We keep getting the same request from can fillers: they want the man with the snips off the infeed of their depalletising lines. I'd like us to offer an automatic strap removal machine for pallets of empty cans, built to order for one customer at a time, about twelve a year. It takes every strap off and leaves the scrap short and compact in a bin someone can carry away.

The load stands on the customer's own lift table, 880 mm high, which we can't touch. Pallets are 1,200 by 1,180 mm. The load is 1,140 by 1,100 mm, in layers of 155 mm with a sheet between them, 2.0 m tall with pallet and top frame. It stops within 10 mm of its mark. Taller loads, up to 2.5 m, have to pass through as well. Straps are polyester, 9 to 16 mm wide and up to 0.8 mm thick, and run round the load both ways. The steel top frame weighs up to 25 kg and can sit 30 mm off centre. Once the straps are gone it's loose, so the machine has to centre it, hold it, and be able to carry its weight.

Roof steel is at 7 m, and nothing may reach it, in any position. No single lift on site over a tonne. Supply is 400 V three-phase with 6.2 kW connected, and 6 bar air; protection is IP54. If power or air fails, or whatever carries a moving part breaks, nothing comes down and the frame stays held. People do walk in there to clear jams. We're a welding and assembly shop: our saw mitres no steeper than 60 degrees, and two fitters build each machine.

# The design

**What the line fixes**

The load stands still on a table I can't change, with straps on two pairs of faces. The top of a standard load is at 880 + 2,000 = 2,880 mm, and a tall one passes at 3,380 mm. Three jobs follow: hold the top frame, take a strap from either direction, and carry the scrap to the floor.

**Reaching both strap directions**

One cutting head and a turntable would do it, but a 1,200 by 1,180 mm pallet sweeps a circle of 1,683 mm, and the table belongs to the customer. So the load stays put and two beams at right angles run along two of its faces, each with its own head. Both beams lie on one L-shaped cantilever, so one lift serves them.

**Two columns**

Cutter and gripper could share a column. Both belts would then want its front face, and two 112 mm belt clamps side by side don't fit on 203 mm. A portal over the load would need a bridge assembled aloft. I use two free-standing columns, each anchored by itself, with the cutter on A and the gripper on B.

Each column is a 279 x 203 x 9.5 mm box in S355, 5,000 mm high with its pedestal. Stiffness decides this, not strength. Carriage, cantilever, heads and arms come to about 345 kg. Taken as hanging 1 m out, that is 3.4 kNm. With the carriage at the top, the column's bending alone then lowers the beam's end, 2.5 m out, by about 1.6 mm. A 150 x 6 mm square tube has an eighth of the stiffness and would give 13 mm.

**Lifting, and a broken belt**

A 40 mm ball screw over 3.7 m, on simple end bearings, whirls at about 350 rpm; with a 20 mm lead, 340 mm/s needs 1,020. A 75 mm AT10 steel-cord belt has no such limit. On A, 1.5 kW gives 10 Nm x 35 x 0.95 / 0.08 m = 4,160 N against a weight of 3,385 N. B has 40:1, so 4,750 N for about 205 kg with the frame. The strokes are 2,990 and 1,990 mm.

A motor brake is no help if the belt parts. The carriage therefore hangs on a lug that springs pull down 11.7 mm when the belt goes slack. A cable then frees a bolt into a ladder strip on the column, with neither air nor current. A rigid stop would hit the structure hard, so the catch slips in 60 mm slots at 11 kN. After a fall of one 95 mm pitch, 3,385 x (95 + s) = 11,000 x s gives s = 42 mm.

Screws alone would have to be set to about 50 Nm, and a fitter who tightened them further would defeat the catch. So a sleeve stops each of its two M16 on the side plate, and three disc springs under the head set the grip. At an assumed friction of 0.15 on two faces a screw, each set has to press with 11,000 / (4 x 0.15) = 18.3 kN, which takes 0.58 mm of squeeze. The sleeves are left long, and faced until a push test shows the 11 kN.

Each carriage runs on twelve polyamide wheels on eccentric pins. The same 3.4 kNm over 440 mm puts about 3.8 kN on each loaded wheel.

**Beams and arms**

Each beam is a 44 x 89 x 4.8 mm tube in S355. With head and arm drive near its end, the near beam carries about 810 Nm at the sleeve, or 32 MPa. A drawn steel bar bolted along it gives the ball rail one straight seat.

A guide arm folds down over each beam and keeps the drawn strap on it. It needs about 66 Nm when level; 0.25 kW through 90:1 at 66 per cent gives 105 Nm.

**Clamp, cut and draw**

The head travels 1,402 mm along its beam on a toothed belt: 0.37 kW through 15:1 gives 800 N for a head of about 13 kg. To get behind a tight strap, a steel foot goes out at 0.7 bar, only 34 N, until it bears on the edge of a layer sheet. The foot is 187 mm tall, more than the 155 mm layer, so it always meets one. The travel then slips its thin tip behind the strap.

Drawn back at 6 bar, the foot presses the strap on a knurled 60 mm wheel. A 50 mm cylinder clamps with 1,180 N and a 32 mm one cuts with 480 N. A square blade across 16 x 0.8 mm of polyester, at an assumed 200 MPa, would need 2,560 N. Slanted 6 mm in 26, it cuts a little at a time and needs about 280 N.

**Getting the strap to the bin**

Winding a coil on each head would need an ejector on each, and would fill the bin with loose coils. Instead the wheel draws the strap up and over the beam at 0.59 m/s. The head then runs to a printed channel, its wheel reverses, and the tail goes down to a pair of 112 mm pinch rollers on a fixed stand. These feed a duct and a chopper above an 80-litre bin. The cantilever comes to one working height for this, where the channels are level with the rollers. The duct slopes at 60 degrees, because the stand post under it is mitred to that slope and the saw goes no steeper.

**Holding the top frame**

Flared shoes at the corners guide the frame in. On two sides, lever bars then push it against rubber-lined shoes opposite. Two 32 mm cylinders a side give 2 x 483 N x 100/183, about 450 N after 15 per cent friction. Rubber on all four sides, at a coefficient of 0.3, holds 540 N; the frame weighs 245 N. A pilot check valve for each cylinder keeps the grip shut when the air is dumped.

**Making twelve a year**

Nothing here pays for a mould or a press tool. Columns, carriages, beams and stand are sawn box section and laser-cut plate, welded and painted; the gripper's frame is sawn aluminium profile, screwed together. Drive shafts are turned from C45, and head plates are cut and milled from aluminium. The two strap channels twist inside, so they are sintered in PA12. Gearmotors, cylinders, guides, belts, chains, duct and chopper are bought.

**Cables, assembly and service**

Cables plug into a box at the foot of each post, rise in closed trunking and reach the carriages through energy chains; a small chain feeds each head. The back bars of a carriage are screwed in, so it goes on and off its column from the front. The heads are built on the bench and run onto their rails from the outer end, which suits two fitters.

**Check against the brief**

- Every strap, both ways: to be tested near the load's corners; at one end each head reaches only to about 55 mm from the edge, and a load that stops 10 mm out can make that 65 mm. A strap nearer the edge stays on: how close do the customer's straps run?
- Load position, 10 mm: met at the near head, whose foot has 45 mm of stroke left at the sheet. The far one has only 12.6 mm, so 2.6 mm when the load stands 10 mm away: to be tested.
- 2.5 m loads: met. The raised gripper's lowest edge is at 3,832 mm, 450 mm above them.
- Roof at 7 m: met. An arm upright with the carriage at the top reaches 6.1 m.
- One-tonne lifts: met by estimate; a column with its drive is about 530 kg.
- Frame of 25 kg: met by calculation, with oily frames to be tested. 30 mm off centre: within the flares' reach of 44 mm, even with the load 10 mm off its mark; whether they shift a frame that is still strapped down is to be tested.
- Nothing comes down when power, air or a lift belt fails: brakes, check valves and catches are there, to be tested.
- Frame stays held when the catch stops carriage B: missed. 11,000 N on 205 kg asks 25 x 11,000 / 205 = 1,340 N of a grip that holds 540 N. The gripper needs latches that close under the lifted frame.
- Nothing comes down when a gearbox, shaft or key breaks: missed. The tension springs then keep the lift belt taut, so the catch isn't freed, and the arms have no catch at all. Each carriage needs an overspeed governor that frees its catch too, early enough for the 60 mm slots. Each arm needs a spring-applied brake on its hub, for well over 66 Nm, that also closes when the arm outruns its motor; the hub must grow past its bearing plate to take it, and it adds weight to the cantilever.
- People clearing jams: not safe yet. Stop buttons, door switches and light curtains stop the drives and dump the air, but a broken gearbox could still drop a carriage or an arm on someone, and a broken lift belt the top frame. That takes the governors, arm brakes and latches above, and then a risk assessment.
- Straps up to 16 x 0.8 mm: cutting force, drag off the load and feeding through the channels are to be tested.
- Short scrap in a bin: chopped; chip length to be tested. The bin weighs 15 kg empty; its weight when full is to be tested.
- 6.2 kW: missed with everything running. The motor ratings add up to 6.16 kW at the shafts, and 24 V x 10 A makes that 6.40 kW before losses. So the control must keep winders, pinch roller and chopper still while a lift runs, which isn't programmed yet; that leaves 4.24 kW at the shafts, and the draw with losses and the 24 V supply is to be tested. 400 V and 6 bar: met. IP54: to be tested.
- Saw limit: met, at exactly 60 degrees.
- Two fitters: their hours for one machine are still to be worked out.

The weak spots come from my own choices, and stay open. The catch depends on friction, and the push test must show its 11 kN. If oil brings the friction down to 0.1, it grips with only 7.3 kN and would slip 82 mm, more than its slots have, so these and the side plates' openings must grow past that. Polyamide wheels are kind to the paint but may take a flat when parked for long; if a test at 3.8 kN shows one, they must be wider or harder. The far head's 12.6 mm leaves little for a load that leans away; it needs a longer approach cylinder and rail, and a head plate that reaches under that rail.

The model that follows doesn't have the governors, the arm brakes, the frame's latches, the longer slots or the far head's longer stroke yet, and I'm holding back its release for them.

design.py (build123d, millimetres) builds the pieces and their assembly, and ends with product, the parts list, where each made piece names the folder of its shop programs. Its other words: bodies: what moves as one, the first standing still; joins: how the copies of a body hold; joints: a tree, each at 0 in the pose drawn; stops: copies that meet at the end of a range; loops: pins that close a linkage; couples: gears, screws, belts and cables; springs: their two ends; cables: drawn only; order: each copy with the way it comes from, and how far; show: about six seconds of the product at work; stands: false if it is held, hung or bolted down; mounted: what a wall, door or bench holds; slings: cloth or cord fast to two bodies; carries: the load of its use; yearly: how many are made in a year; spec: the ratings, loads, sizes and flows of such a product; drives: what moves each axis; tools: tool points with their payload. Part 1 of 6:

FILE: design.py
"""Two-column strap remover for pallets of empty cans."""

from collections import defaultdict
from contextlib import contextmanager
from math import acos, cos, degrees, hypot, pi, radians, sin, sqrt, tan

from build123d import *


# Stock: plate thicknesses, and box sections as (width, height, wall, corner radius)
T3, T6, T10, T13, T19, T25 = 3.04, 6.35, 9.53, 12.7, 19.05, 25.4
COLUMN_BOX = (279.4, 203.2, 9.525, 19)
SLEEVE_BOX = (101.6, 152.4, 4.763, 9.5)
BEAM_BOX = (44.45, 88.9, 4.763, 6)
STAND_BOX = (101.6, 101.6, 3.175, 6)
SUPPORT_BOX = (50.8, 101.6, 4.763, 6)
PIVOT_BOX = (76.2, 50.8, 3.175, 5)
CROSS_BOX = (38.1, 76.2, 3.175, 5)
TRUNK_BOX = (50.8, 101.6, 1.6, 3)
GRIP_BOX = (38.1, 25.4, 2, 3)
BOX_51, BOX_44, BOX_41, BOX_32 = [(side, side, 3.175, 4) for side in (50.8, 44.45, 41.275, 31.75)]
PROFILE_W, PROFILE_H, SLOT_PITCH, SLOT_DEEP, PROFILE_CORE = 40, 80, 40, 11, 33  # T-slot profile, slot 8
CAP_GRIP = 0.08  # of an end cap's peg in the profile's hollow
CLEAR = {4: 4.5, 5: 5.5, 6: 6.6, 8: 9, 10: 11, 12: 13.5, 16: 17.5, 20: 22}
PITCH = {4: 0.7, 5: 0.8, 6: 1, 8: 1.25, 10: 1.5, 12: 1.75, 16: 2, 20: 2.5}
KEYS = {14: (5, 5, 20, 3), 25: (8, 7, 28, 4), 35: (10, 8, 70, 5)}  # DIN 6885 A: width, height, length, depth in the shaft
PORT_D = 25  # cable ports, for a snap bushing
RIVET_NUTS = {5: (7, 15), 6: (9, 17.5), 8: (11, 18.5)}  # hole and length of the long sizes, which grip walls of 3 to 5.5
WASHERS = {12: (13, 24, 2.5), 16: (17, 30, 3), 20: (21, 37, 3)}  # ISO 7089
LARGE_WASHER = (6.4, 18, 1.6)  # ISO 7093, on plastics
NUT_H, THIN_NUT_H = {10: 8.4, 12: 10.8, 16: 14.8, 20: 18}, 4  # ISO 4032; ISO 4035 M8
SLIP, KEY_PLAY, KEY_GRIP = 0.02, 0.3, 0.02  # off a shaft that slides into its hub; over a key; off a P9 keyseat


def grid(dx, dy, x=0, y=0):
    """The four corners of a rectangle about (x, y)."""
    return [(x + i * dx / 2, y + j * dy / 2) for i in (-1, 1) for j in (-1, 1)]


def pair(dx, dy, x=0, y=0):
    """Two points, dx and dy apart, about (x, y)."""
    return [(x - dx / 2, y - dy / 2), (x + dx / 2, y + dy / 2)]


# Columns; in their own frame the belt runs on the +X face
COLUMN_A, COLUMN_B, COLUMN_H = (-1425, -946), (-135, 940), 5000
COL_X, COL_Y = COLUMN_BOX[0] / 2, COLUMN_BOX[1] / 2
FOOT, PEDESTAL_H, PEDESTAL_BASE, GUSSET_W = 600, 450, 450, 120
ANCHORS = grid(510, 510) + pair(510, 0) + pair(0, 510)
EARTH_AT, BELT_SENSOR_Z = (262, 128), 560
TUBE_Z, HEAD_Z, JAMB_W = PEDESTAL_H + T19, 4800, 30
BELT_AXIS_X, DRUM_Z, PULLEY_Z = 100, 260, 4895
PULLEY_D, PULLEY_RIM, PULLEY_W, RIM_W, BELT_W, BELT_T = 155, 175, 89, 5, 75, 5
PULLEY_BEARING = (25, 52, 15)  # 6205
AXLE_L, AXLE_END = 200, 28
BELT_X = BELT_AXIS_X + PULLEY_D / 2
BUFFER, BUFFER_PITCH, UPPER_BUFFER_Z = (180, 70, 45), 110, 4610
LOWER_BUFFER_Z = {"A": 890, "B": 1890}
LOCK_HOLES = [(45, z) for z in (3040, 3160, 3280, 3800)]
SPARE_HOLES = pair(120, 0, 0, 2690)
SWITCH_Z, SWITCH_PITCH, SWITCH_T = {"A": (970, 4530), "B": (1970, 4530)}, 30, 44
SENSOR, SENSOR_HOLES = (18, 28, 16), pair(0, 16)
LADDER_W, LADDER_PITCH, LADDER_WINDOWS, WINDOW = 110, 95, 9, (55, 50)
LADDER_L = LADDER_PITCH * LADDER_WINDOWS
LADDER_Z = {"A": (1150, 4), "B": (1975, 3)}  # lower end, strips

# Carriages, about their middles
CARRIAGE_Z = {"A": 1980, "B": 3185}
SIDE_H, SIDE_Y, BAR = 660, 113.3, 50.8
BAR_BOX = (BAR, BAR, 4.763, 6)
LUG_X = BELT_X + BELT_T + T13
SIDE_X, SIDE_OUT = LUG_X + BAR, SIDE_Y + T13
BAR_X, BAR_Z = 211, (SIDE_H - BAR) / 2
BACK_BAR_X, BACK_BAR_BOLTS = -LUG_X - T25 / 2, pair(0, 26)
WHEEL_D, WHEEL_W, WHEEL_BEARING, PIN_COLLAR, PIN_END = 90, 30, (20, 47, 20.6), 35, 37  # 3204
SHAFT_CLIP, BORE_CLIP = (19, 1.3, 1.2, 24.2), (49.5, 1.85, 1.75, 40.7)  # DIN 471 20, DIN 472 47: groove, its width, ring, its free edge
PIN_THROW, PIN_SOCKET = 1.5, (8, 9)  # the wheels are set against the tube by turning their eccentric pins
WHEEL_LIP = (WHEEL_W - WHEEL_BEARING[2]) / 2
WHEEL_OFF = WHEEL_D / 2 + 0.15  # from the tube, with room for its paint
WHEEL_HOLES = grid(2 * (COL_X + WHEEL_OFF), 440)
SIDE_WHEEL_X, SIDE_WHEEL_Z, SIDE_LUG = 100, 275, (50, 60)
SIDE_LUG_X = SIDE_WHEEL_X + WHEEL_BEARING[2] / 2 + PIN_COLLAR
LUG_W, LUG_H, LUG_BOLT, LUG_THREAD, LUG_STUD = 80, 72, 40, 34, 28
STUD_X, STUDS, LUG_SENSOR_AT, LUG_TAB = LUG_X + T25 / 2, pair(0, 44), (58, 18), (30, 34)
CLAMP_W, CLAMP_L, CLAMP_BOLT, TOOTH_PLATE_L = 112, 220, 30, 140
CLAMP_HOLES = grid(92, 100, 0, CLAMP_L - CLAMP_BOLT - TOOTH_PLATE_L / 2)
CARRIAGE_EARTH = (-205, -50)
IO_BOX, IO_BOX_X, IO_WALL = (200, 240, 100), -60, 4
IO_HOLES, LID_HOLES = grid(150, 190), grid(184, 224)

# Belt anchors. Springs are (wire, outside, active coils, free length, fitted length)
TENSION_SPRING, TENSION_GAP, TENSION_ROD = (5, 32, 9, 100, 75), 35, 230  # two keep 1.8 kN in the belt's slack side, and 0.9 kN at its greatest stretch
TRIP_SPRING, TRIP_BOLT = (3.2, 30, 5, 72, 42), (150, 44)  # two pull the upper lug down with 670 N when the belt lets go

# Fall catch: a cable from the upper lug holds its bolt out of the ladder as long as the belt is taut
CATCH_Z, CATCH_TRAVEL = 167.5, SIDE_Y - COL_Y
CATCH_BOX, CATCH_TUBE_L, CATCH_BOLT, CATCH_TIP, CATCH_RAMP = (50.8, 31.75, 4.763, 6), 45, (40.4, 21.3), 8, 15
# The base lies on bare metal. Its two M16 are tightened to 120 Nm on sleeves, which are faced until the disc springs let it slip at 11 kN; the guide wheels bear that
CATCH_BASE, CATCH_SCREWS, CATCH_SLIP = (154, -45, 60), pair(108, 0, 0, 37), 60
DISC_SPRINGS = (22.4, 45, 7.92)  # bore, outside, and the height of three laid the same way and squeezed by 0.58
CATCH_SLEEVE = (22, 16.5, T19 + T3 + DISC_SPRINGS[2])
CATCH_SPRING, CATCH_BACK = (1.4, 12, 10, 55, 32), T19 + CATCH_TUBE_L
TRIP_GAP = NUT_H[16] + CATCH_TRAVEL

# Cable posts and energy chains, in the column's frame
POST_Y, TIE_Z, TIE_END, TRUNK_H = 605, 4740, 735, 2430
TIE_FOOT, TIE_HOLES = (50, 100), pair(0, 72)
POST_FOOT, POST_ANCHORS = (240, 200), pair(170, 0)
TRUNK_Y = POST_Y + (BOX_41[0] + TRUNK_BOX[1]) / 2
CONNECTOR_TOP, CONNECTOR_W, CONNECTOR_T, SOCKET, SOCKET_PITCH = 500, 300, 120, (43, 90, 29), (85, 94)
SOCKET_ROWS, BOX_GLANDS, BOX_RAIL, BOX_SCREW_Y = {"A": 4, "B": 1}, [28 * k - 126 for k in range(10)], (30, 350), 162
POST_PAD, PAD_SCREWS, PAD_EARTH = (40, 210), pair(0, 124), (0, 92)
AIR_Z, AIR_IN_Z, AIR_PORTS, STOP_Z = 745, 840, pair(0, 44), 1100
CHAIN_Y, CHAIN_W, CHAIN_T, CHAIN_PITCH, CHAIN_BOLTS = 500, 160, 40, 56, 100
CHAIN_BOX, CHAIN_BOX_Z, CHAIN_FIXED_Z = (260, 270, 26), 2460, 2650
CHAIN_BOX_HOLES = grid(2 * (POST_Y - CHAIN_Y), 200)
CHAIN_BOX_DRILLING = CHAIN_BOX_HOLES + pair(CHAIN_BOLTS, 0, 0, CHAIN_FIXED_Z - CHAIN_BOX_Z - CHAIN_BOX[1] / 2)
CHAIN_ARM_X, CHAIN_ARM_Z, CHAIN_ARM_END = -205, -140, 600
CHAIN_PLATE, CHAIN_DROP = (170, 120), 75
CHAIN_LOOP_Z = {"A": 1330, "B": 2090}
CHAIN_FRONT_X = -BOX_41[0] / 2 - T3
CHAIN_BACK_X = CHAIN_ARM_X - BOX_41[0] / 2 - T6
TRUNK_IN_Z, TRUNK_OUT_Z, TRUNK_ROW, FLOOR_RUN, BEHIND = 640, 2260, 40, 14, -SIDE_X - 20
TRUNK_IN_PORTS, TRUNK_OUT_PORTS = [[p for row in range(rows) for p in pair(0, 44, row * TRUNK_ROW)] for rows in (2, 3)]

# Gearmotors: gearbox side and depth, flange width and thickness, bore, motor diameter, bolt grid and size
SMALL_GEAR = dict(side=110, deep=120, wide=156, flange=10, bore=25, motor=139, offset=72, holes=grid(70, 134), bolt=8, cover=64)
LIFT_GEAR = dict(side=170, deep=160, wide=232, flange=14, bore=35, motor=180, offset=108, holes=grid(110, 202), bolt=12, cover=84)
FLANGE_UNITS = {25: (99, 130, 68, 13, 27), 35: (130, 161, 90, 14, 34)}  # UCFL205, UCFL207: bolt centres, length, width, foot, height

# Cylinders: bore, stroke, body side and length, rod, rod's free end, its thread and length, bolt size and spacing
CLAMP_CYLINDER = dict(bore=50, stroke=10, side=64, length=41, rod=20, nose=3, thread=0, end=0, socket=(10, 14), bolt=6, span=50)
KNIFE_CYLINDER = dict(bore=32, stroke=15, side=48, length=45, rod=12, nose=3, thread=8, end=10, bolt=6, span=34)
APPROACH_CYLINDER = dict(bore=25, stroke=100, side=40, length=139, rod=10, nose=5, thread=8, end=18, bolt=5, span=26, tapped=12, front=True)
GRIP_CYLINDER = dict(bore=32, stroke=50, side=48, length=84, rod=12, nose=16, thread=10, end=14, trunnion=(50.4, 14))
SLIDE_CYLINDER = dict(bore=40, stroke=300, side=54, length=405, rod=16, nose=30, thread=12, end=24, bolt=6, span=38, tapped=16)  # ISO 15552
ROD_PITCH = 1.25  # of all male rod threads

# Cantilever of carriage A
FACE_Y = COLUMN_A[1] + SIDE_OUT
SLEEVE_Y, SLEEVE_Z = FACE_Y + SLEEVE_BOX[0] / 2, 1966
BEAM_Z = SLEEVE_Z + SLEEVE_BOX[1] / 2
BEAM_HALF, BEAM_TOP = BEAM_BOX[0] / 2, BEAM_Z + BEAM_BOX[1]
ROOT_X, FLANGE_X, SLEEVE_END = -1620, -970, -320
ROOT_FLANGE, SLEEVE_PORTS_Z, ROOT_GUSSET, CORNER_GUSSET = (204, 184), [SLEEVE_Z - 10 + 32 * k for k in (-1, 0, 1)], (150, 150, 40), 150
MOTOR_PORT, CORNER_GUSSET_Z = (-620, 1940), 1900
ROOT_BOLTS, ROOT_DOWELS, DOWEL_SLOT = grid(154, 48) + grid(154, 132), pair(154, 0), 2
JACK_HOLES = pair(154, 90)  # M8, for screws that push the dowelled flanges apart
DOWEL_FITS = (11.98, 12.03, 12.06)  # pressed, in the hole, across the slot
NEAR_PIVOT, FAR_PIVOT, PIVOT_Z = (815, FACE_Y + BEAM_HALF), (-850, 750), 2350
BEAM_FROM, BEAM_TO = -1445, 225  # along a beam, from its arm's pivot
LOWER_FROM, LOWER_TO = SLEEVE_END - NEAR_PIVOT[0], 230
BEAM_MID, LOWER_MID = (BEAM_FROM + BEAM_TO) / 2, (LOWER_FROM + LOWER_TO) / 2
LOWER_BOLTS, LOWER_OFFSET, LOWER_SEAT = [-540, -180, 180, 540], 6, (20, 10.4)  # from the profile's middle; the heads pass the slot's lips, and are sunk in its floor
LIP, LIP_FROM, LIP_TO, LIP_OUT, LIP_SCREWS = (44.45, 44.45, 3.175), -1405, 55, 4.5, [-690, -230, 230, 690]
LIP_MID = (LIP_FROM + LIP_TO) / 2
POST_X, PIVOT_POST_Z = 128, (2070, 2400)
PIVOT_PLATE_X, PIVOT_PLATE_H, GEAR_FACE = -85, 96, 47
CROSS_L, CROSS_X, CROSS_Z, FAR_CROSS_Z, INNER_CROSS = 275, -215, 2035, 2085, (-738, 2004)
TAB_H, TAB_DROP, TAB_HOLES, BARRIER_L = 76, 66, pair(16, 0, 0, 13), 200

# Guide arms, along X from the pivot
NEAR_ANGLE, FAR_ANGLE, ARM_SWING = 64.5, 59, 120
CORE_FROM, CORE_TO, CORE_DROP = 160, 1440, 80
GUARD_FROM, GUARD_TO, GUARD_DROP, GUARD_H = 170, 1446, 90, 80  # shut, the outer guard leaves the strap a slot of 4.5 over the lip
GUARD_SCREWS, GUARD_SCREW_DROP = [200 + 300 * k for k in range(5)], CORE_DROP + BOX_51[0] / 2
HUB_D, HUB_L, HUB_SCREW, STUB_COLLAR = 50, 52, 12, 15
TIP_W, TIP_H, TIP_SCREWS = 38, 48, [1392, 1418]

# Head travel, in the sizes of the near beam; the far beam has the same gear, turned a quarter
FAR_RUN = Pos(FAR_PIVOT[0], FAR_PIVOT[1] + BEAM_MID) * Rot(0, 0, -90) * Pos(-NEAR_PIVOT[0] - BEAM_MID, -NEAR_PIVOT[1])
TRAVEL_X, TRAVEL_Z, IDLER_X = -680, 2112, 1095
TRAVEL_D, TRAVEL_W, TRAVEL_BELT = 77, 40, (25, 3)
TRAVEL_PLATE, TAIL = (170, 1956, 2167), (120, -62, 26)
RAIL_W, RAIL_H, BLOCK, BLOCK_HOLES, BLOCK_THREAD = 20, 17.5, (78, 44, 30), grid(36, 32), 6  # size 20 ball guide
RAIL_IN, RAIL_Z, BED = LOWER_OFFSET + SLOT_PITCH, 2076, (38.1, 31.75)
RAIL_Y, HEAD_LEVEL = NEAR_PIVOT[1] + RAIL_IN, RAIL_Z + BLOCK[2]
HEAD_X, FAR_HEAD_X, HEAD_FROM, BLOCK_X, STOP_L = 290, 120, -445, 60, 22
RAIL_PITCH, RAIL_END, RAIL_HOLES = 60, 20, 27
RAIL_FROM = HEAD_FROM - BLOCK_X - BLOCK[0] / 2
RAIL_SCREWS = [RAIL_FROM + RAIL_END + k * RAIL_PITCH for k in range(RAIL_HOLES)]
RAIL_TO = RAIL_SCREWS[-1] + RAIL_END
HEAD_TO, STOPS_X = RAIL_TO - BLOCK_X - BLOCK[0] / 2, (RAIL_FROM - STOP_L / 2, RAIL_TO + STOP_L / 2)
BED_BOLTS = [BEAM_MID + 300 * k - 750 for k in range(6)]  # along a beam, from its arm's pivot

# Head chain and its tray, along a beam from its arm's pivot
HEAD_CHAIN_W, HEAD_CHAIN_T, HEAD_CHAIN_Y, HEAD_CHAIN_SCREWS = 26, 20, 38, pair(0, 12)
HEAD_CHAIN_ENDS, HEAD_LOOP_X = (-600, HEAD_X - NEAR_PIVOT[0]), -165
HEAD_CHAIN_R = (HEAD_LEVEL - BEAM_Z + PROFILE_W - HEAD_CHAIN_T) / 2
CHAIN_TRAY, CHAIN_TRAY_SCREWS = (-620, 220, -12, 52), [-120, 120, 600]  # the screws from the profile's middle

# Strap head, from the top of its guide blocks, Y toward the load
HEAD_PLATE, HEAD_BAY, HEAD_LOBE = (-133, 100, -22, 160), (-102, -20, 28), 60
HEAD_BLOCK_HOLES = [(s * BLOCK_X + x, y) for s in (-1, 1) for x, y in BLOCK_HOLES]
APPROACH_RAIL, APPROACH_END, APPROACH_HOLES, APPROACH_AT = -19, 29, 3, (65, 44)
APPROACH_SCREWS = [APPROACH_RAIL + APPROACH_END + k * RAIL_PITCH for k in range(APPROACH_HOLES)]
CARRIER_Y, CARRIER_Z, CARRIER_SCREWS = APPROACH_RAIL + BLOCK[0] / 2, T13 + BLOCK[2], [-15, 27]
CARRIER_HOLES = [(y, CARRIER_Y + x) for x, y in BLOCK_HOLES]
STRAP_X, TOOL_Y, TOOL_TOP, TONGUE_Z, TONGUE_X = -70, 118, CARRIER_Z + T13, 33, 40
GAP_Y, STRAP_Y = TOOL_Y + T13, TOOL_Y + T13 + T6  # the strap lies between the tool plate and the foot
TOOL_PLATE, LEAD_IN = (STRAP_X - 38, STRAP_X + 45, -132), 5
CLAMP_Z, SENSOR_Z, WINDER_Z, CUTTER_Z = -99, -61, -25, 31
FOOT_TIP, FOOT_ROOT, FOOT_BEVEL = STRAP_X - 42, STRAP_X + 15, 22
FOOT_SCREWS = [(STRAP_X + 25, 48 * k - 104) for k in range(4)]
ANVIL_D, ANVIL_L = 20, 9
JAW_TRAVEL = T13 + T6 - CLAMP_CYLINDER["nose"] - ANVIL_L
KNIFE_SPACER, HOLDER, BLADE_L, BLADE_SLANT, BLADE_BEVEL, BLADE_HOLES = 35, (26, 16, 14), 44, 6, 25, pair(16, 0, 0, 8)
BLADE_Z, BLADE_SLOTS, BLADE_SLOT_L = CUTTER_Z + (HOLDER[2] + T3) / 2, (3.3, 4.1), 27  # in the tool plate, which keeps the blade square, and in the foot
WINDER_BOX, WINDER_DEEP, WINDER_HOLES, WINDER_BORE = 60, 55, grid(44, 44), 14
FEED_D, FEED_W, FEED_COLLAR, FEED_GAP = 60, 28, 43, 0.3  # without a strap the wheel stays clear of its counter roller
ROLLER, ROLLER_PROUD, ROLLER_PIN = (6, 10, 20), 0.7, 60
WINDER_X, WINDER_Y, WINDER_SCREWS = STRAP_X - FEED_W / 2 - FEED_COLLAR, STRAP_Y - ROLLER_PROUD - FEED_GAP - FEED_D / 2, [-5, 48]
HOOD_AT, HOOD_R, HOOD_TURN, HOOD_NOSE, HOOD_W, HOOD_WALL, HOOD_FLANGE = (91, 58), (37, 48), 100, 18, 26, 3, 6
HOOD_SCREWS = [(92, 80), (112, 68)]
APPROACH_FACE = GAP_Y - THIN_NUT_H - 1 - APPROACH_CYLINDER["nose"]
APPROACH_BRACKET, APPROACH_FOOT = (34.925, 53.975, 6.35), 23
APPROACH_BOLTS = pair(22, 0, APPROACH_AT[0], APPROACH_FACE + APPROACH_FOOT)
DRIVER_X, DRIVER_POST, BELT_CLAMP, BELT_SQUEEZE = -66, (76.2, 19.05), (160, 42, 10), 0.2  # each end of the belt lies in 16 teeth
DRIVER_Z = TRAVEL_Z + TRAVEL_D / 2 + TRAVEL_BELT[1] - HEAD_LEVEL
DRIVER_SCREWS, BELT_SCREWS = pair(56, 0), [p for x in (-60, 0, 60) for p in pair(0, 34, x, -RAIL_IN)]
HEAD_TOP, COVER, COVER_AT, COVER_SCREWS = 120, (250, 125, 22), (-65, 140), [45, 105]
COVER_GAP, COVER_RELIEF = [STRAP_X - COVER_AT[0] + x for x in (-22, 22)], 12
COVER_HOLES = [(WINDER_X + T13 / 2 - COVER_AT[0], y - COVER_AT[1]) for y in COVER_SCREWS]
HEAD_VALVE, VALVE_BLOCK, HEAD_VALVE_HOLES = (70, 98), (50, 84, 50), pair(0, 70)
REGULATOR, REGULATOR_HOLES = (14, 100), pair(28, 0)

# Strap tracks: from under each head's last stop, under the sleeve, to just before the pinch roller
TRACK_Z, TRACK_WALL, CHANNEL, FUNNEL = 1870, 3, (20, 4), (32, 14)
TRACK_TOP, TRACK_PAD_Z = HEAD_LEVEL + TOOL_PLATE[2] - 5 - TRACK_Z, SLEEVE_Z - SLEEVE_BOX[1] / 2 - TRACK_Z
TRACK_R, TRACK_TWIST, TRACK_PAD, TRACK_HOLES = 70, (95, 245), 68, grid(48, 44)
TRACK_MOUTH = Pos(HEAD_FROM + STRAP_X, RAIL_Y + GAP_Y + T6 / 2, TRACK_Z)
# Each track: its place, how far it runs, and the middle of its pad
TRACKS = {"Strap track": (TRACK_MOUTH * Rot(0, 0, -6), 495, (0, -152)), "Far track": (FAR_RUN * Pos(HEAD_TO - HEAD_FROM, 0) * TRACK_MOUTH * Rot(0, 0, 105), 565, (-TRACK_R, -216))}

# Load; its table is the customer's
TABLE_H, PALLET, LAYER_H, LAYERS, CAN_PITCH, ROW_PITCH = 880, (1200, 1180, 110), 155, 12, 126, 108
FRAME_X, FRAME_Y, FRAME_T = 570, 550, 30

# Gripper of carriage B
GRIP_Z, RAIL_INSET, MID_RAIL_Y = 3010, 60, 150
GRIP_TOP, GRIP_X, GRIP_Y = GRIP_Z + PROFILE_H, FRAME_X - RAIL_INSET, FRAME_Y - RAIL_INSET
CORNER_HOLES, TEE_HOLES = [(0, 0), (-60, 0), (0, -40), (0, -100)], [(0, -25), (0, 25), (-40, 0), (-90, 0)]
SHOE_GAP, SHOE_STEM, SHOE_W, SHOE_DROP, SHOE_FLARE, SHOE_ANGLE, SHOE_R = 3, (60, 95), 95, 154, 86, 31, 4
LINER, LINER_AT, LINER_SKIVE = (80, 34), 50, 6  # rubber on the shoes that the frame is pushed against
SUPPORT_Y, SUPPORT_BOLTS = (120, 880), [COLUMN_B[0] + dx for dx in (-100, 0, 100)]
TRAY, TRAY_X, TRAY_BOLTS, TRAY_VALVE, TRAY_LIP = (490, 380), -50, 300, 200, (280, 20, 60)
LEVER_AT, LEVER_OUT, LEVER_PIN, LEVER_EYE, GRIP_BAR_L, GRIP_BAR_DROP = 355, 55, 100, 10.1, 880, 170
GRIP_PAD, GRIP_PAD_AT = (25, 8, 45), 415  # only at the ends of a bar, so that the straps slide freely behind it
GRIP_OUT, PIN_OUT, BRACKET_BACK = 42, 25, 18  # with the frame held: the rod's stroke, and its pin outside the pivot
TRUNNION_X = GRIP_CYLINDER["trunnion"][1] / 2 - BRACKET_BACK


def lever_spread(out):
    """The angle at a grip lever's pivot between trunnion and pin, with the rod so far out."""
    base, arm, ram = hypot(LEVER_OUT - TRUNNION_X, LEVER_PIN), hypot(PIN_OUT, LEVER_PIN), LEVER_OUT + PIN_OUT - TRUNNION_X + out - GRIP_OUT
    return degrees(acos((base ** 2 + arm ** 2 - ram ** 2) / (2 * base * arm)))


LEVER_RANGE = [lever_spread(GRIP_OUT) - lever_spread(out) for out in (GRIP_CYLINDER["stroke"], 0)]
SHAFT_D, BUSH_D, BUSH_RIM, SHAFT_BLOCK = 15.875, 19, 1.5, (50, 64, 50.8)
SHAFT_BLOCK_AT = LEVER_AT - T10 / 2 - BUSH_RIM - 0.3 - SHAFT_BLOCK[2] / 2
BRACKET, BRACKET_X, BRACKET_PITCH, CLEVIS_L, TRUNNION_SCREW = (60.325, 76.2, 4.763), (-24, 14), 28, 40, (8, 6, 6, 9.5)
VALVE_AT, BACK_VALVES, VALVE_PITCH, VALVE_H = 175, (130, 240), 50, 90
TOP_BRACE, LOW_BRACE, BRACE_LIFT, BRACE_END = [(GRIP_X, -GRIP_Y), (-GRIP_X, -270)], [(GRIP_X, -60), (-20, -GRIP_Y)], 36, 20
FEELER_Y = -60

# Discharge station; X runs along its slide
STATION, STATION_TURN = (-596, -1258), 60
SLOPE = 60  # the steepest mitre of the saw
MOUTH_X, MOUTH_Z, ELBOW_X, ELBOW_R, PIPE_D, DUCT_D = -178, 2155, -226, 290, 160, 250
MOUTH_W, MOUTH_HOLES, SHELF_Z = 200, grid(164, 164), 2262
DUCT_TOP = (ELBOW_X - ELBOW_R * sin(radians(SLOPE)), MOUTH_Z - ELBOW_R * (1 - cos(radians(SLOPE))))
DUCT_L, DUCT_NECKS, SPIGOT = 845, (25, 90), 25
STAND_HALF, STAND_DROP, STAND_HEAD_Z, STAND_POST_X, NOSE_X = STAND_BOX[0] / 2, 178, 2004, -369, -82
STAND_TIES, OUTRIGGER_Y, OUTRIGGER_S = (1005, 830), -550, 935
BRACE_TOP_Z, BRACE_FOOT = 1350, (-178, -990)
RISER_X, RISER_Y, RISER_Z, RISER_PORT, RISER_SCREWS = STAND_POST_X + STAND_HALF + BOX_44[0] / 2, -22, (120, 1795), 1700, [300, 900, 1500]
STAND_FOOT, STAND_ANCHORS, STAND_EARTH = (220, 240), pair(0, 180), (-70, 95)
CHOPPER_S, CHOPPER_HOLES, CHOPPER_ENDS, CHUTE_L = 1143, grid(176, 204), (183, 160), 440
NIP_X, NIP_D, NIP_L, NIP_Z, PINCH_TURN = 5, 112, 145, 2080, 15
NIP_SQUEEZE, NIP_SLOT = 1, 4  # of the rubber; the idler is set to it in its slots
NIP_Y = (NIP_D - NIP_SQUEEZE) / 2
PINCH_PLATE, PINCH_BEARING_Z = (134, 68), NIP_Z - FLANGE_UNITS[25][4] - 10
DUCT_SCREWS, DUCT_SCREW_AT = (0, 180, 270), 10  # round each joint of the duct, and from the end of its outer pipe
STATION_VALVE, STATION_VALVE_HOLES = (-330, -35), pair(70, 0)
SLIDE_Y, SLIDE_BLOCKS, SHELF_X, ROD_Z = -110, (-385, -225), -430, 2410
SLIDE_BAR_Z = SHELF_Z + T13 + BLOCK[2]
BAR_FROM, BAR_TO, SLIDE_RAIL, SLIDE_RAIL_HOLES = -925, -88, -750, 10
SLIDE_RAIL_SCREWS = [SLIDE_RAIL + RAIL_END + k * RAIL_PITCH for k in range(0, SLIDE_RAIL_HOLES, 3)]
SLIDE_FRONT = BAR_FROM + SLIDE_CYLINDER["stroke"] + SLIDE_CYLINDER["nose"]
SLIDE_BACK, SLIDE_BOLTS = SLIDE_FRONT + SLIDE_CYLINDER["length"], grid(SLIDE_CYLINDER["span"], SLIDE_CYLINDER["span"])
YOKE_X, YOKE_Y, YOKE_W, YOKE_Z = (-160, 45), -20, 105, (NIP_Z - 6, NIP_Z + NIP_L + 6)
YOKE_SCREWS = pair(80, 0, YOKE_X[0] + YOKE_W / 2, SLIDE_Y - BOX_51[0] / 2 + T13 / 2)
MAST_X, MAST_TOP, GRID_Z = -62, 2790, (2610, 2750)

X, Y, Z = Vector(1, 0, 0), Vector(0, 1, 0), Vector(0, 0, 1)
UP, DOWN = (Align.CENTER, Align.CENTER, Align.MIN), (Align.CENTER, Align.CENTER, Align.MAX)


def at(origin=(0, 0, 0), x=X, z=Z):
    """The place whose X and Z axes point along x and z."""
    return Plane(origin, x_dir=x, z_dir=z).location


def holes(d, points):
    """Round holes in the open sketch."""
    with Locations(*points):
        Circle(d / 2, mode=Mode.SUBTRACT)


def drill(d, depth, face, points=((0, 0),)):
    """Holes into the open part, from a face whose Z points out of it."""
    with Locations(*[face * Pos(x, y) for x, y in points]):
        Cylinder(d / 2, depth, align=DOWN, mode=Mode.SUBTRACT)


def nut_holes(d, face, points):
    """Holes for rivet nuts through one wall of a tube."""
    drill(RIVET_NUTS[d][0], 7, face, points)


def slots(d, travel, points, rotation=0):
    """Slots for setting, in the open sketch."""
    with Locations(*points):
        SlotCenterToCenter(travel, d, rotation=rotation, mode=Mode.SUBTRACT)


def hex_socket(flats, depth, top, x=0):
    with BuildSketch(Plane.XY.offset(top)) as socket, Locations((x, 0)):
        RegularPolygon(flats / 2, 6, major_radius=False)
    extrude(socket.sketch, -depth, mode=Mode.SUBTRACT)


def countersink(d, face, points):
    """Seats for ISO 10642 heads."""
    with Locations(*[face * Pos(x, y) for x, y in points]):
        Cone(d / 2, 1.12 * d, 0.62 * d, align=DOWN, mode=Mode.SUBTRACT)


def span(x0, x1, y0, y1, radius=0):
    """A rectangle between limits in the open sketch."""
    with Locations(((x0 + x1) / 2, (y0 + y1) / 2)):
        RectangleRounded(x1 - x0, y1 - y0, radius) if radius else Rectangle(x1 - x0, y1 - y0)


def outline(*points):
    """A polygon in the open sketch, whichever way round its points run."""
    area = sum(a[0] * b[1] - b[0] * a[1] for a, b in zip(points, points[1:] + points[:1]))
    Polygon(*(points if area > 0 else points[::-1]), align=None)


def block(x0, x1, y0, y1, z0, z1, mode=Mode.ADD):
    """A box between limits in the open part."""
    with Locations((x0, y0, z0)):
        Box(x1 - x0, y1 - y0, z1 - z0, align=Align.MIN, mode=mode)


def rod(d, z0, z1, place=Location(), mode=Mode.ADD):
    """A cylinder along the Z of a place, in the open part."""
    with Locations(place * Pos(0, 0, z0)):
        Cylinder(d / 2, z1 - z0, align=UP, mode=mode)


def turned(*points):
    """The half section of a turned piece, from (diameter, z) points."""
    with BuildSketch(Plane.XZ) as section:
        outline(*[(d / 2, z) for d, z in points])
    return section.sketch


def box_section(w, h, wall, r):
    with BuildSketch() as section:
        RectangleRounded(w, h, r)
        RectangleRounded(w - 2 * wall, h - 2 * wall, r - wall, mode=Mode.SUBTRACT)
    return section.sketch


def angle_section(w, h, wall):
    with BuildSketch() as section:
        outline((0, 0), (w, 0), (w, wall), (wall, wall), (wall, h), (0, h))
    return section.sketch


def profile_section():
    """Aluminium T-slot profile 40 x 80, slot 8."""
    slot = [(-4.1, 1), (-4.1, -3.5), (-9.5, -3.5), (-9.5, -6), (-4.5, -SLOT_DEEP), (4.5, -SLOT_DEEP), (9.5, -6), (9.5, -3.5), (4.1, -3.5), (4.1, 1)]
    mouths = [Pos(0, s * PROFILE_H / 2) * Rot(0, 0, 90 - s * 90) for s in (-1, 1)]
    mouths += [Pos(x, y) * Rot(0, 0, -90 if x > 0 else 90) for x, y in grid(PROFILE_W, SLOT_PITCH)]
    with BuildSketch() as section:
        Rectangle(PROFILE_W, PROFILE_H)
        Rectangle(PROFILE_W - 8, PROFILE_H - 2 * PROFILE_CORE, mode=Mode.SUBTRACT)
        with Locations(*mouths):
            Polygon(*slot, align=None, mode=Mode.SUBTRACT)
    return section.sketch


def wall(section, side):
    """A face of a tube that lies along Z: its X runs along the tube, its origin is at z = 0."""
    return at(side * (section[0] if side.X else section[1]) / 2, Z, side)


def along(stations, across=0):
    return [(s, across) for s in stations]


def sawn(section, length):
    """A plain length of box section."""
    with BuildPart() as tube:
        extrude(box_section(*section), length)
    return tube.part


def flat(w, h, t, radius=0):
    """A plain rectangular plate about its middle."""
    with BuildPart() as plate:
        with BuildSketch():
            span(-w / 2, w / 2, -h / 2, h / 2, radius)
        extrude(amount=t)
    return plate.part


def mitred(section, length, start, end):
    """A length of box section whose ends face along start and end."""
    with BuildPart() as tube:
        extrude(Pos(0, 0, -200) * box_section(*section), length + 400)
        split(bisect_by=Plane((0, 0, 0), z_dir=start), keep=Keep.BOTTOM)
        split(bisect_by=Plane((0, 0, length), z_dir=end), keep=Keep.BOTTOM)
    return tube.part


def keyseat(d, z):
    """A closed DIN 6885 keyseat on the +X side of the open shaft."""
    width, height, length, depth = KEYS[d]
    with BuildSketch(Plane((d / 2 - depth, 0, z), x_dir=Z, z_dir=X)) as seat:
        SlotOverall(length, width - KEY_GRIP)
    extrude(seat.sketch, height, mode=Mode.SUBTRACT)


def keyed_bore(d, z0, z1):
    """A bore with its DIN 6885 keyway on the +X side of the open hub."""
    width, height, _, depth = KEYS[d]
    rod(d, z0, z1, mode=Mode.SUBTRACT)
    block(0, d / 2 + height - depth + KEY_PLAY, -width / 2, width / 2, z0, z1, Mode.SUBTRACT)


# Columns

def make_foot_plate():
    with BuildPart() as plate:
        with BuildSketch():
            RectangleRounded(FOOT, FOOT, 20)
            holes(26, ANCHORS)
            holes(6, [EARTH_AT])
        extrude(amount=T25)
    return plate.part


def pedestal_cheek(bore, bolts):
    with BuildPart() as cheek:
        with BuildSketch():
            outline((-PEDESTAL_BASE / 2, T25), (PEDESTAL_BASE / 2, T25), (PEDESTAL_BASE / 2, PEDESTAL_H - 80), (COL_X + 15, PEDESTAL_H), (-COL_X - 15, PEDESTAL_H))
            holes(bore, [(BELT_AXIS_X, DRUM_Z)])
            holes(12, [(BELT_AXIS_X + x, DRUM_Z + z) for x, z in bolts])
        extrude(amount=T19)
    return cheek.part


def make_drive_cheek():
    return pedestal_cheek(50, [(y, x) for x, y in LIFT_GEAR["holes"]])


def make_bearing_cheek():
    return pedestal_cheek(42, pair(0, FLANGE_UNITS[35][0]))


def make_pedestal_back():
    return flat(2 * (COL_Y - T19), PEDESTAL_H - T25, T13)


def make_gusset():
    with BuildPart() as gusset:
        with BuildSketch():
            outline((0, 0), (GUSSET_W, 0), (GUSSET_W, 25), (20, 380), (0, 380))
        extrude(amount=T13)
    return gusset.part


def make_pedestal_top():
    with BuildPart() as plate:
        with BuildSketch():
            RectangleRounded(2 * COL_X + 30, 2 * COL_Y + 16, 8)
            RectangleRounded(200, 130, 20, mode=Mode.SUBTRACT)
        extrude(amount=T19)
    return plate.part


def make_column_tube():
    """Drawn at its height above the floor. Both columns are drilled alike."""
    with BuildPart() as tube:
        extrude(Pos(0, 0, TUBE_Z) * box_section(*COLUMN_BOX), HEAD_Z - TUBE_Z)
        for side in (Y, -Y):
            face = at(side * COL_Y, Z, side)
            drill(8, 12, face, [p for z in (*LOWER_BUFFER_Z.values(), UPPER_BUFFER_Z) for p in pair(0, BUFFER_PITCH, z)])
            drill(8, 12, face, along(TIE_Z + z for _, z in TIE_HOLES))
        drill(18, 12, at(-Y * COL_Y, X, -Y), LOCK_HOLES)  # for a fitter's locking pin
        drill(6, 12, at(-Y * COL_Y, X, -Y), SPARE_HOLES)
        drill(5, 12, wall(COLUMN_BOX, -X), [p for z in {*SWITCH_Z["A"], *SWITCH_Z["B"]} for p in pair(SWITCH_PITCH, 0, z)])
        drill(4, 12, at((COL_X, 0, BELT_SENSOR_Z), Y, X), SENSOR_HOLES)
    return tube.part


def make_head_cheek():
    with BuildPart() as cheek:
        with BuildSketch():
            span(-COL_X, COL_X, HEAD_Z, COLUMN_H - T6)
            holes(PULLEY_BEARING[0] + 0.4, [(BELT_AXIS_X, PULLEY_Z)])
        extrude(amount=T10)
    return cheek.part


def make_head_back():
    return flat(2 * (COL_Y - T10), COLUMN_H - T6 - HEAD_Z, T10)


def make_head_jamb():
    return flat(JAMB_W, COLUMN_H - T6 - HEAD_Z, T10)


def make_column_cap():
    return flat(2 * COL_X, 2 * COL_Y, T6, 4)


def make_ladder_strip():
    with BuildPart() as strip:
        with BuildSketch():
            span(-LADDER_W / 2, LADDER_W / 2, 0, LADDER_L)
            with Locations(*[(0, LADDER_PITCH * (k + 0.5)) for k in range(LADDER_WINDOWS)]):
                RectangleRounded(*WINDOW, 5, mode=Mode.SUBTRACT)
        extrude(amount=T10)
    return strip.part


def make_top_pulley():
    _, outside, width = PULLEY_BEARING
    seat, half = outside - 0.02, PULLEY_W / 2
    side = [(44, half - width), (seat, half - width), (seat, half - 1), (seat + 2, half), (PULLEY_RIM, half), (PULLEY_RIM, half - RIM_W), (PULLEY_D, half - RIM_W)]
    with BuildPart() as pulley:
        revolve(turned(*side, *[(d, -z) for d, z in side[::-1]]), Axis.Z)
    return pulley.part


def make_pulley_axle():
    d, half, tip = PULLEY_BEARING[0] - SLIP, AXLE_L / 2, AXLE_L / 2 + AXLE_END
    side = [(0, tip), (17, tip), (20, tip - 1.5), (20, half), (d - 2, half), (d, half - 1)]  # M20 at both ends
    with BuildPart() as axle:
        revolve(turned(*side, *[(d, -z) for d, z in side[::-1]]), Axis.Z)
    return axle.part


def bush(outside, bore, length):
    with BuildPart() as spacer:
        revolve(turned((bore, 0), (outside - 1, 0), (outside, 0.5), (outside, length - 0.5), (outside - 1, length), (bore, length)), Axis.Z)
    return spacer.part


def make_inner_spacer():
    return bush(31, 25.5, PULLEY_W - 2 * PULLEY_BEARING[2])


def make_outer_spacer():
    return bush(31, 25.5, COL_Y - T10 - PULLEY_W / 2)


def stub_shaft(gear, collar, driven, key_at):
    """Goes up into a hollow-shaft gearbox as far as its collar."""
    d, inside = gear["bore"] - SLIP, gear["deep"] - 1
    rim, end = gear["bore"] + 6, -collar - driven
    with BuildPart() as shaft:
        revolve(turned((0, end), (d - 2, end), (d, end + 1), (d, -collar), (rim, -collar), (rim, 0), (d, 0), (d, inside - 1), (d - 2, inside), (0, inside)), Axis.Z)
        drill(10, 24, Pos(0, 0, inside))
        keyseat(gear["bore"], inside / 2)
        keyseat(gear["bore"], -collar - key_at)
    return shaft.part


DRUM_STUB = (LIFT_GEAR, COL_Y - PULLEY_W / 2, PULLEY_W / 2 + COL_Y + 45, PULLEY_W / 2)
ARM_STUB = (SMALL_GEAR, STUB_COLLAR, 105, HUB_L / 2)
TRAVEL_STUB = (SMALL_GEAR, STUB_COLLAR, TRAVEL_W, TRAVEL_W / 2)
PINCH_STUB = (SMALL_GEAR, PINCH_BEARING_Z - STAND_HEAD_Z + STAND_HALF + T13, NIP_Z + NIP_L - PINCH_BEARING_Z, NIP_Z + NIP_L / 2 - PINCH_BEARING_Z)


def make_drum_shaft():
    return stub_shaft(*DRUM_STUB)


def make_arm_shaft():
    return stub_shaft(*ARM_STUB)


def make_travel_shaft():
    return stub_shaft(*TRAVEL_STUB)


def make_pinch_shaft():
    return stub_shaft(*PINCH_STUB)


# Carriages

def make_side_plate():
    """The same plate serves on both sides of both carriages."""
    with BuildPart() as plate:
        with BuildSketch():
            RectangleRounded(2 * SIDE_X, SIDE_H, 6)
            with Locations(*pair(0, SIDE_H, SIDE_WHEEL_X - PIN_END / 2 - 2)):
                RectangleRounded(WHEEL_W + PIN_END + 14, SIDE_H - 2 * SIDE_WHEEL_Z + WHEEL_D + 8, 7, mode=Mode.SUBTRACT)
            holes(16.2, WHEEL_HOLES)
            with Locations((0, CATCH_Z + CATCH_SLIP / 2)):
                RectangleRounded(CATCH_BOLT[0] + 6, CATCH_BOLT[1] + CATCH_SLIP + 6, 3, mode=Mode.SUBTRACT)
            holes(16, [(x, CATCH_Z + z) for x, z in CATCH_SCREWS])
            holes(CLEAR[10], [(BACK_BAR_X, s * BAR_Z + z) for s in (-1, 1) for _, z in BACK_BAR_BOLTS])
            holes(6, [CARRIAGE_EARTH] + [(IO_BOX_X + x, z) for x, z in IO_HOLES])
            holes(8, [(CHAIN_ARM_X + x, CHAIN_ARM_Z + z) for x, z in TIE_HOLES])
        extrude(amount=T13)
    return plate.part


def make_cross_bar():
    """The two studs of a belt lug slide through it, with the catch's cable between them."""
    with BuildPart() as tube:
        extrude(box_section(*BAR_BOX), SIDE_Y, both=True)
        face = at((STUD_X - BAR_X, BAR / 2, 0), X, Y)
        drill(16.5, BAR, face, STUDS)
        drill(8, BAR, face)
    return tube.part


def make_back_bar():
    """Is screwed in, so that the carriage comes off the column toward the front."""
    with BuildPart() as bar:
        Box(T25, BAR, 2 * SIDE_Y)
        for way in (Z, -Z):
            drill(10, 24, at(way * SIDE_Y, X, way), BACK_BAR_BOLTS)
    return bar.part


def make_roller_lug():
    with BuildPart() as lug:
        with BuildSketch() as shape:
            span(0, SIDE_LUG[0], -SIDE_LUG[1] / 2, SIDE_LUG[1] / 2)
            fillet(shape.vertices().group_by(Axis.X)[-1], 20)
            holes(16.2, [(COL_Y + WHEEL_OFF - SIDE_OUT, 0)])
        extrude(amount=T13)
    return lug.part


def make_belt_lug():
    """Its edge y = 0 takes the two studs and the end of the catch's cable."""
    with BuildPart() as lug:
        with BuildSketch() as shape:
            span(-LUG_W / 2, LUG_W / 2, 0, LUG_H)
            fillet(shape.vertices().group_by(Axis.Y)[-1], 30)
            holes(12.2, [(0, LUG_BOLT)])
        extrude(amount=T25)
        edge = at((0, 0, T25 / 2), Z, -Y)
        drill(16, LUG_THREAD, edge, STUDS)
        drill(5, 14, edge)
    return lug.part


def make_lug_tab():
    with BuildPart() as tab:
        with BuildSketch() as shape:
            span(-LUG_TAB[0] / 2, LUG_TAB[0] / 2, 0, LUG_TAB[1])
            fillet(shape.vertices().group_by(Axis.Y)[-1], 10)
            holes(12, [(0, LUG_SENSOR_AT[1])])
        extrude(amount=T6)
    return tab.part


def make_trip_sleeve():
    """Carries the carriage's weight past the trip spring round it."""
    return bush(22, 16.5, TRIP_SPRING[4])


def make_catch_base():
    w, bottom, top = CATCH_BASE
    with BuildPart() as base:
        with BuildSketch():
            span(-w / 2, w / 2, bottom, top, 8)
            Rectangle(CATCH_BOLT[0] + 0.6, CATCH_BOLT[1] + 0.6, mode=Mode.SUBTRACT)
            slots(CATCH_SLEEVE[0] + 1, CATCH_SLIP, [(x, y - CATCH_SLIP / 2) for x, y in CATCH_SCREWS], 90)
        extrude(amount=T19)
    return base.part


def make_catch_tube():
    return sawn(CATCH_BOX, CATCH_TUBE_L)


def make_catch_sleeve():
    """Stops its screw on the side plate, so that only the disc springs press on the base."""
    return bush(*CATCH_SLEEVE)


def make_catch_washer():
    """Carries the disc springs over the slot."""
    return ring(CATCH_SLEEVE[0] + 0.5, DISC_SPRINGS[1] + 1, T3)


def make_catch_cap():
    with BuildPart() as cap:
        with BuildSketch():
            RectangleRounded(*CATCH_BOX[:2], CATCH_BOX[3])
            holes(8, [(0, 0)])
        extrude(amount=T10)
    return cap.part


def make_catch_bolt():
    """Its tip is x = 0 and its Y points up: the flat underside lands on a rung, and the ramp rides over the rungs on the way up."""
    w, h = CATCH_BOLT
    length = T13 + CATCH_BACK
    with BuildPart() as bolt:
        with BuildSketch():
            outline((0, -h / 2), (length, -h / 2), (length, h / 2), (CATCH_RAMP, h / 2), (0, CATCH_TIP - h / 2))
        extrude(amount=w)
        back = at((length, 0, w / 2), Y, X)
        drill(CATCH_SPRING[1] + 1, CATCH_SPRING[4], back)
        drill(5, CATCH_SPRING[4] + 12, back)  # for the cable's end
    return bolt.part


def make_clamp_plate():
    with BuildPart() as plate:
        with BuildSketch():
            top = CLAMP_L - CLAMP_BOLT
            outline((-30, -CLAMP_BOLT), (30, -CLAMP_BOLT), (30, 20), (CLAMP_W / 2, 40), (CLAMP_W / 2, top), (-CLAMP_W / 2, top), (-CLAMP_W / 2, 40), (-30, 20))
            holes(12, [(0, 0)])
            holes(CLEAR[6], CLAMP_HOLES)
        extrude(amount=T13)
        countersink(6, Pos(0, 0, T13), CLAMP_HOLES)
    return plate.part


def make_guide_wheel():
    seat, clip = WHEEL_BEARING[1] - 0.09, WHEEL_W - WHEEL_LIP
    groove = [(seat, clip + BORE_CLIP[1]), (BORE_CLIP[0], clip + BORE_CLIP[1]), (BORE_CLIP[0], clip), (seat, clip)]
    with BuildPart() as wheel:
        revolve(turned((38, 0), (WHEEL_D - 4, 0), (WHEEL_D, 2), (WHEEL_D, WHEEL_W - 2), (WHEEL_D - 4, WHEEL_W), (seat + 1, WHEEL_W), (seat, WHEEL_W - 0.5), *groove, (seat, WHEEL_LIP), (38, WHEEL_LIP)), Axis.Z)
    return wheel.part


def make_wheel_pin():
    """z = 0 is the shoulder that bears on the plate; the M16 stud is eccentric, and a key in its socket sets the wheel and holds it against the nut."""
    seat, clip = WHEEL_BEARING[0] + 0.012, -PIN_COLLAR - WHEEL_BEARING[2]
    groove = [(seat, clip - SHAFT_CLIP[1]), (SHAFT_CLIP[0], clip - SHAFT_CLIP[1]), (SHAFT_CLIP[0], clip), (seat, clip)]
    with BuildPart() as pin:
        revolve(Pos(PIN_THROW, 0) * turned((0, 0), (16, 0), (16, PIN_END - 1.5), (13, PIN_END), (0, PIN_END)), Axis((PIN_THROW, 0, 0), Z))
        drill(PIN_SOCKET[0], PIN_SOCKET[1] + 2, Pos(PIN_THROW, 0, PIN_END))
        hex_socket(*PIN_SOCKET, PIN_END, PIN_THROW)
        revolve(turned((0, clip - 4), (seat - 2, clip - 4), (seat, clip - 3), *groove, (seat, -PIN_COLLAR), (27, -PIN_COLLAR), (27, 0), (0, 0)), Axis.Z)
    return pin.part


# Cable posts

def make_post():
    with BuildPart() as tube:
        extrude(Pos(0, 0, T6) * box_section(*BOX_41), TIE_Z - BOX_41[0] / 2 - T6)
        nut_holes(6, wall(BOX_41, -X), along({CHAIN_BOX_Z + CHAIN_BOX[1] / 2 + z for _, z in CHAIN_BOX_HOLES}))
    return tube.part


def make_tie_bar():
    return sawn(BOX_41, TIE_END - COL_Y - T6)


def make_tie_foot():
    with BuildPart() as plate:
        with BuildSketch():
            RectangleRounded(*TIE_FOOT, 5)
            holes(CLEAR[8], TIE_HOLES)
        extrude(amount=T6)
    return plate.part


def make_post_foot():
    with BuildPart() as plate:
        with BuildSketch():
            RectangleRounded(*POST_FOOT, 10)
            holes(CLEAR[12], POST_ANCHORS)
        extrude(amount=T6)
    return plate.part

def make_trunking():
    with BuildPart() as tube:
        extrude(Pos(0, 0, T6) * box_section(*TRUNK_BOX), TRUNK_H - T6)
        for side, z, ports in ((X, TRUNK_IN_Z, TRUNK_IN_PORTS), (X, AIR_IN_Z, AIR_PORTS), (-X, TRUNK_OUT_Z, TRUNK_OUT_PORTS)):
            drill(PORT_D, 3, wall(TRUNK_BOX, side) * Pos(z, 0), ports)
        drill(8, 3, wall(TRUNK_BOX, -X), along([T6 + 7]))  # drain
    return tube.part


def make_trunk_cap():
    return flat(*TRUNK_BOX[:2], T3, TRUNK_BOX[3])


def make_box_rail():
    """Is welded across the trunking, so that no screw enters it."""
    with BuildPart() as rail:
        with BuildSketch():
            RectangleRounded(*BOX_RAIL, 5)
            holes(6, pair(0, 2 * BOX_SCREW_Y))
        extrude(amount=T6)
    return rail.part


def make_post_pad():
    with BuildPart() as pad:
        with BuildSketch():
            RectangleRounded(*POST_PAD, 5)
            holes(6, PAD_SCREWS + [PAD_EARTH])
        extrude(amount=T6)
    return pad.part


def make_chain_box():
    """A U of sheet; its back lies on z = 0 and its sides rise."""
    w, h, deep = CHAIN_BOX
    with BuildPart() as box:
        with BuildSketch(Plane.XZ) as section:
            span(-w / 2, w / 2, 0, deep)
            fillet(section.vertices().group_by(Axis.Y)[0], 2 * T3)
            with Locations((0, deep + T3)):
                RectangleRounded(w - 2 * T3, 2 * deep, T3, mode=Mode.SUBTRACT)
        extrude(amount=h / 2, both=True)
        drill(CLEAR[6], T3, Pos(0, 0, T3), CHAIN_BOX_DRILLING)
    return box.part


def make_chain_arm():
    with BuildPart() as tube:
        extrude(box_section(*BOX_41), CHAIN_ARM_END - SIDE_OUT - T6)
        nut_holes(6, wall(BOX_41, -X), pair(CHAIN_BOLTS, 0, CHAIN_Y - SIDE_OUT - T6))
    return tube.part


def make_chain_plate():
    with BuildPart() as plate:
        with BuildSketch():
            span(-CHAIN_PLATE[0] / 2, CHAIN_PLATE[0] / 2, 12 - CHAIN_PLATE[1], 12, 6)
            holes(CLEAR[6], pair(CHAIN_BOLTS, 0))
            holes(6, pair(CHAIN_BOLTS, 0, 0, -CHAIN_DROP))
        extrude(amount=T6)
    return plate.part


# Cantilever

def make_root_tube():
    return sawn(SLEEVE_BOX, FLANGE_X - T19 - ROOT_X)


def make_root_gusset():
    """Stands in line with the side plate; y = 0 is the top of the root tube."""
    w, h, lap = ROOT_GUSSET
    with BuildPart() as gusset:
        with BuildSketch():
            outline((0, -lap), (w, -lap), (w, 0), (10, h), (0, h))
        extrude(amount=T13)
    return gusset.part


def make_corner_gusset():
    with BuildPart() as gusset:
        with BuildSketch():
            outline((12, 0), (CORNER_GUSSET, 0), (CORNER_GUSSET, 10), (10, CORNER_GUSSET), (0, CORNER_GUSSET), (0, 12))
        extrude(amount=T10)
    return gusset.part


def root_flange(bolt):
    with BuildSketch() as shape:
        RectangleRounded(*ROOT_FLANGE, 12)
        RectangleRounded(80, 120, 15, mode=Mode.SUBTRACT)
        holes(bolt, ROOT_BOLTS)
    return shape.sketch


def make_root_flange():
    """One dowel enters a hole and the other a slot, which takes up the error of their spacing."""
    with BuildPart() as flange:
        extrude(root_flange(CLEAR[16]), T19)
        drill(DOWEL_FITS[1], T19, Pos(0, 0, T19), ROOT_DOWELS[:1])
        drill(8, T19, Pos(0, 0, T19), JACK_HOLES)
        with BuildSketch(), Locations(ROOT_DOWELS[1]):
            SlotCenterToCenter(DOWEL_SLOT, DOWEL_FITS[2])
        extrude(amount=T19, mode=Mode.SUBTRACT)
    return flange.part


def make_sleeve_flange():
    with BuildPart() as flange:
        extrude(root_flange(16), T19)
        drill(DOWEL_FITS[0], T19, Pos(0, 0, T19), ROOT_DOWELS)
    return flange.part


def make_near_sleeve():
    tracks = [(place * Pos(pad) * Pos(p)).position for place, _, pad in TRACKS.values() for p in TRACK_HOLES]
    with BuildPart() as tube:
        extrude(Pos(0, 0, FLANGE_X + T19) * box_section(*SLEEVE_BOX), SLEEVE_END - FLANGE_X - T19)
        nut_holes(6, wall(SLEEVE_BOX, -Y), [(p.X, SLEEVE_Y - p.Y) for p in tracks])
        drill(PORT_D, 7, wall(SLEEVE_BOX, -X), [(MOTOR_PORT[0], MOTOR_PORT[1] - SLEEVE_Z)])
        drill(PORT_D, 7, wall(SLEEVE_BOX, X), [(FAR_PIVOT[0], SLEEVE_Z - z) for z in SLEEVE_PORTS_Z])  # cable way to the far beam
    return tube.part


# A track's origin is under its mouth, on the level at which the strap leaves it, upright and along -Y

def track_section(place, size, grow=0):
    with BuildSketch(Plane(place)) as section:
        Rectangle(size[0] + 2 * grow, size[1] + 2 * grow)
    return section.sketch


def on_track(x, run, twist=90):
    return at((x, -run, 0), X, -Y) * Rot(0, 0, twist)


TRACK_SLIM = (CHANNEL[0] + 2 * TRACK_WALL, CHANNEL[1] + 2 * TRACK_WALL)
TRACK_STOUT = (TRACK_SLIM[0], TRACK_SLIM[0])


def track_tail(name, start):
    """The straight end of the open track, with its pad, and holes that let the powder out."""
    _, end, (x, y) = TRACKS[name]
    loft([track_section(on_track(x, start), TRACK_STOUT), track_section(on_track(x, end), TRACK_SLIM)])
    extrude(track_section(on_track(x, start), CHANNEL), end - start, mode=Mode.SUBTRACT)
    block(x - TRACK_PAD / 2, x + TRACK_PAD / 2, y - TRACK_PAD / 2, y + TRACK_PAD / 2, TRACK_SLIM[0] / 2, TRACK_PAD_Z)
    drill(CLEAR[6], TRACK_PAD_Z, Pos(x, y, TRACK_PAD_Z), TRACK_HOLES)
    drill(4, 2 * TRACK_SLIM[0], at((x + TRACK_SLIM[0], 0, 0), -Y, X), along(range(start + 20, end - 20, 60)))
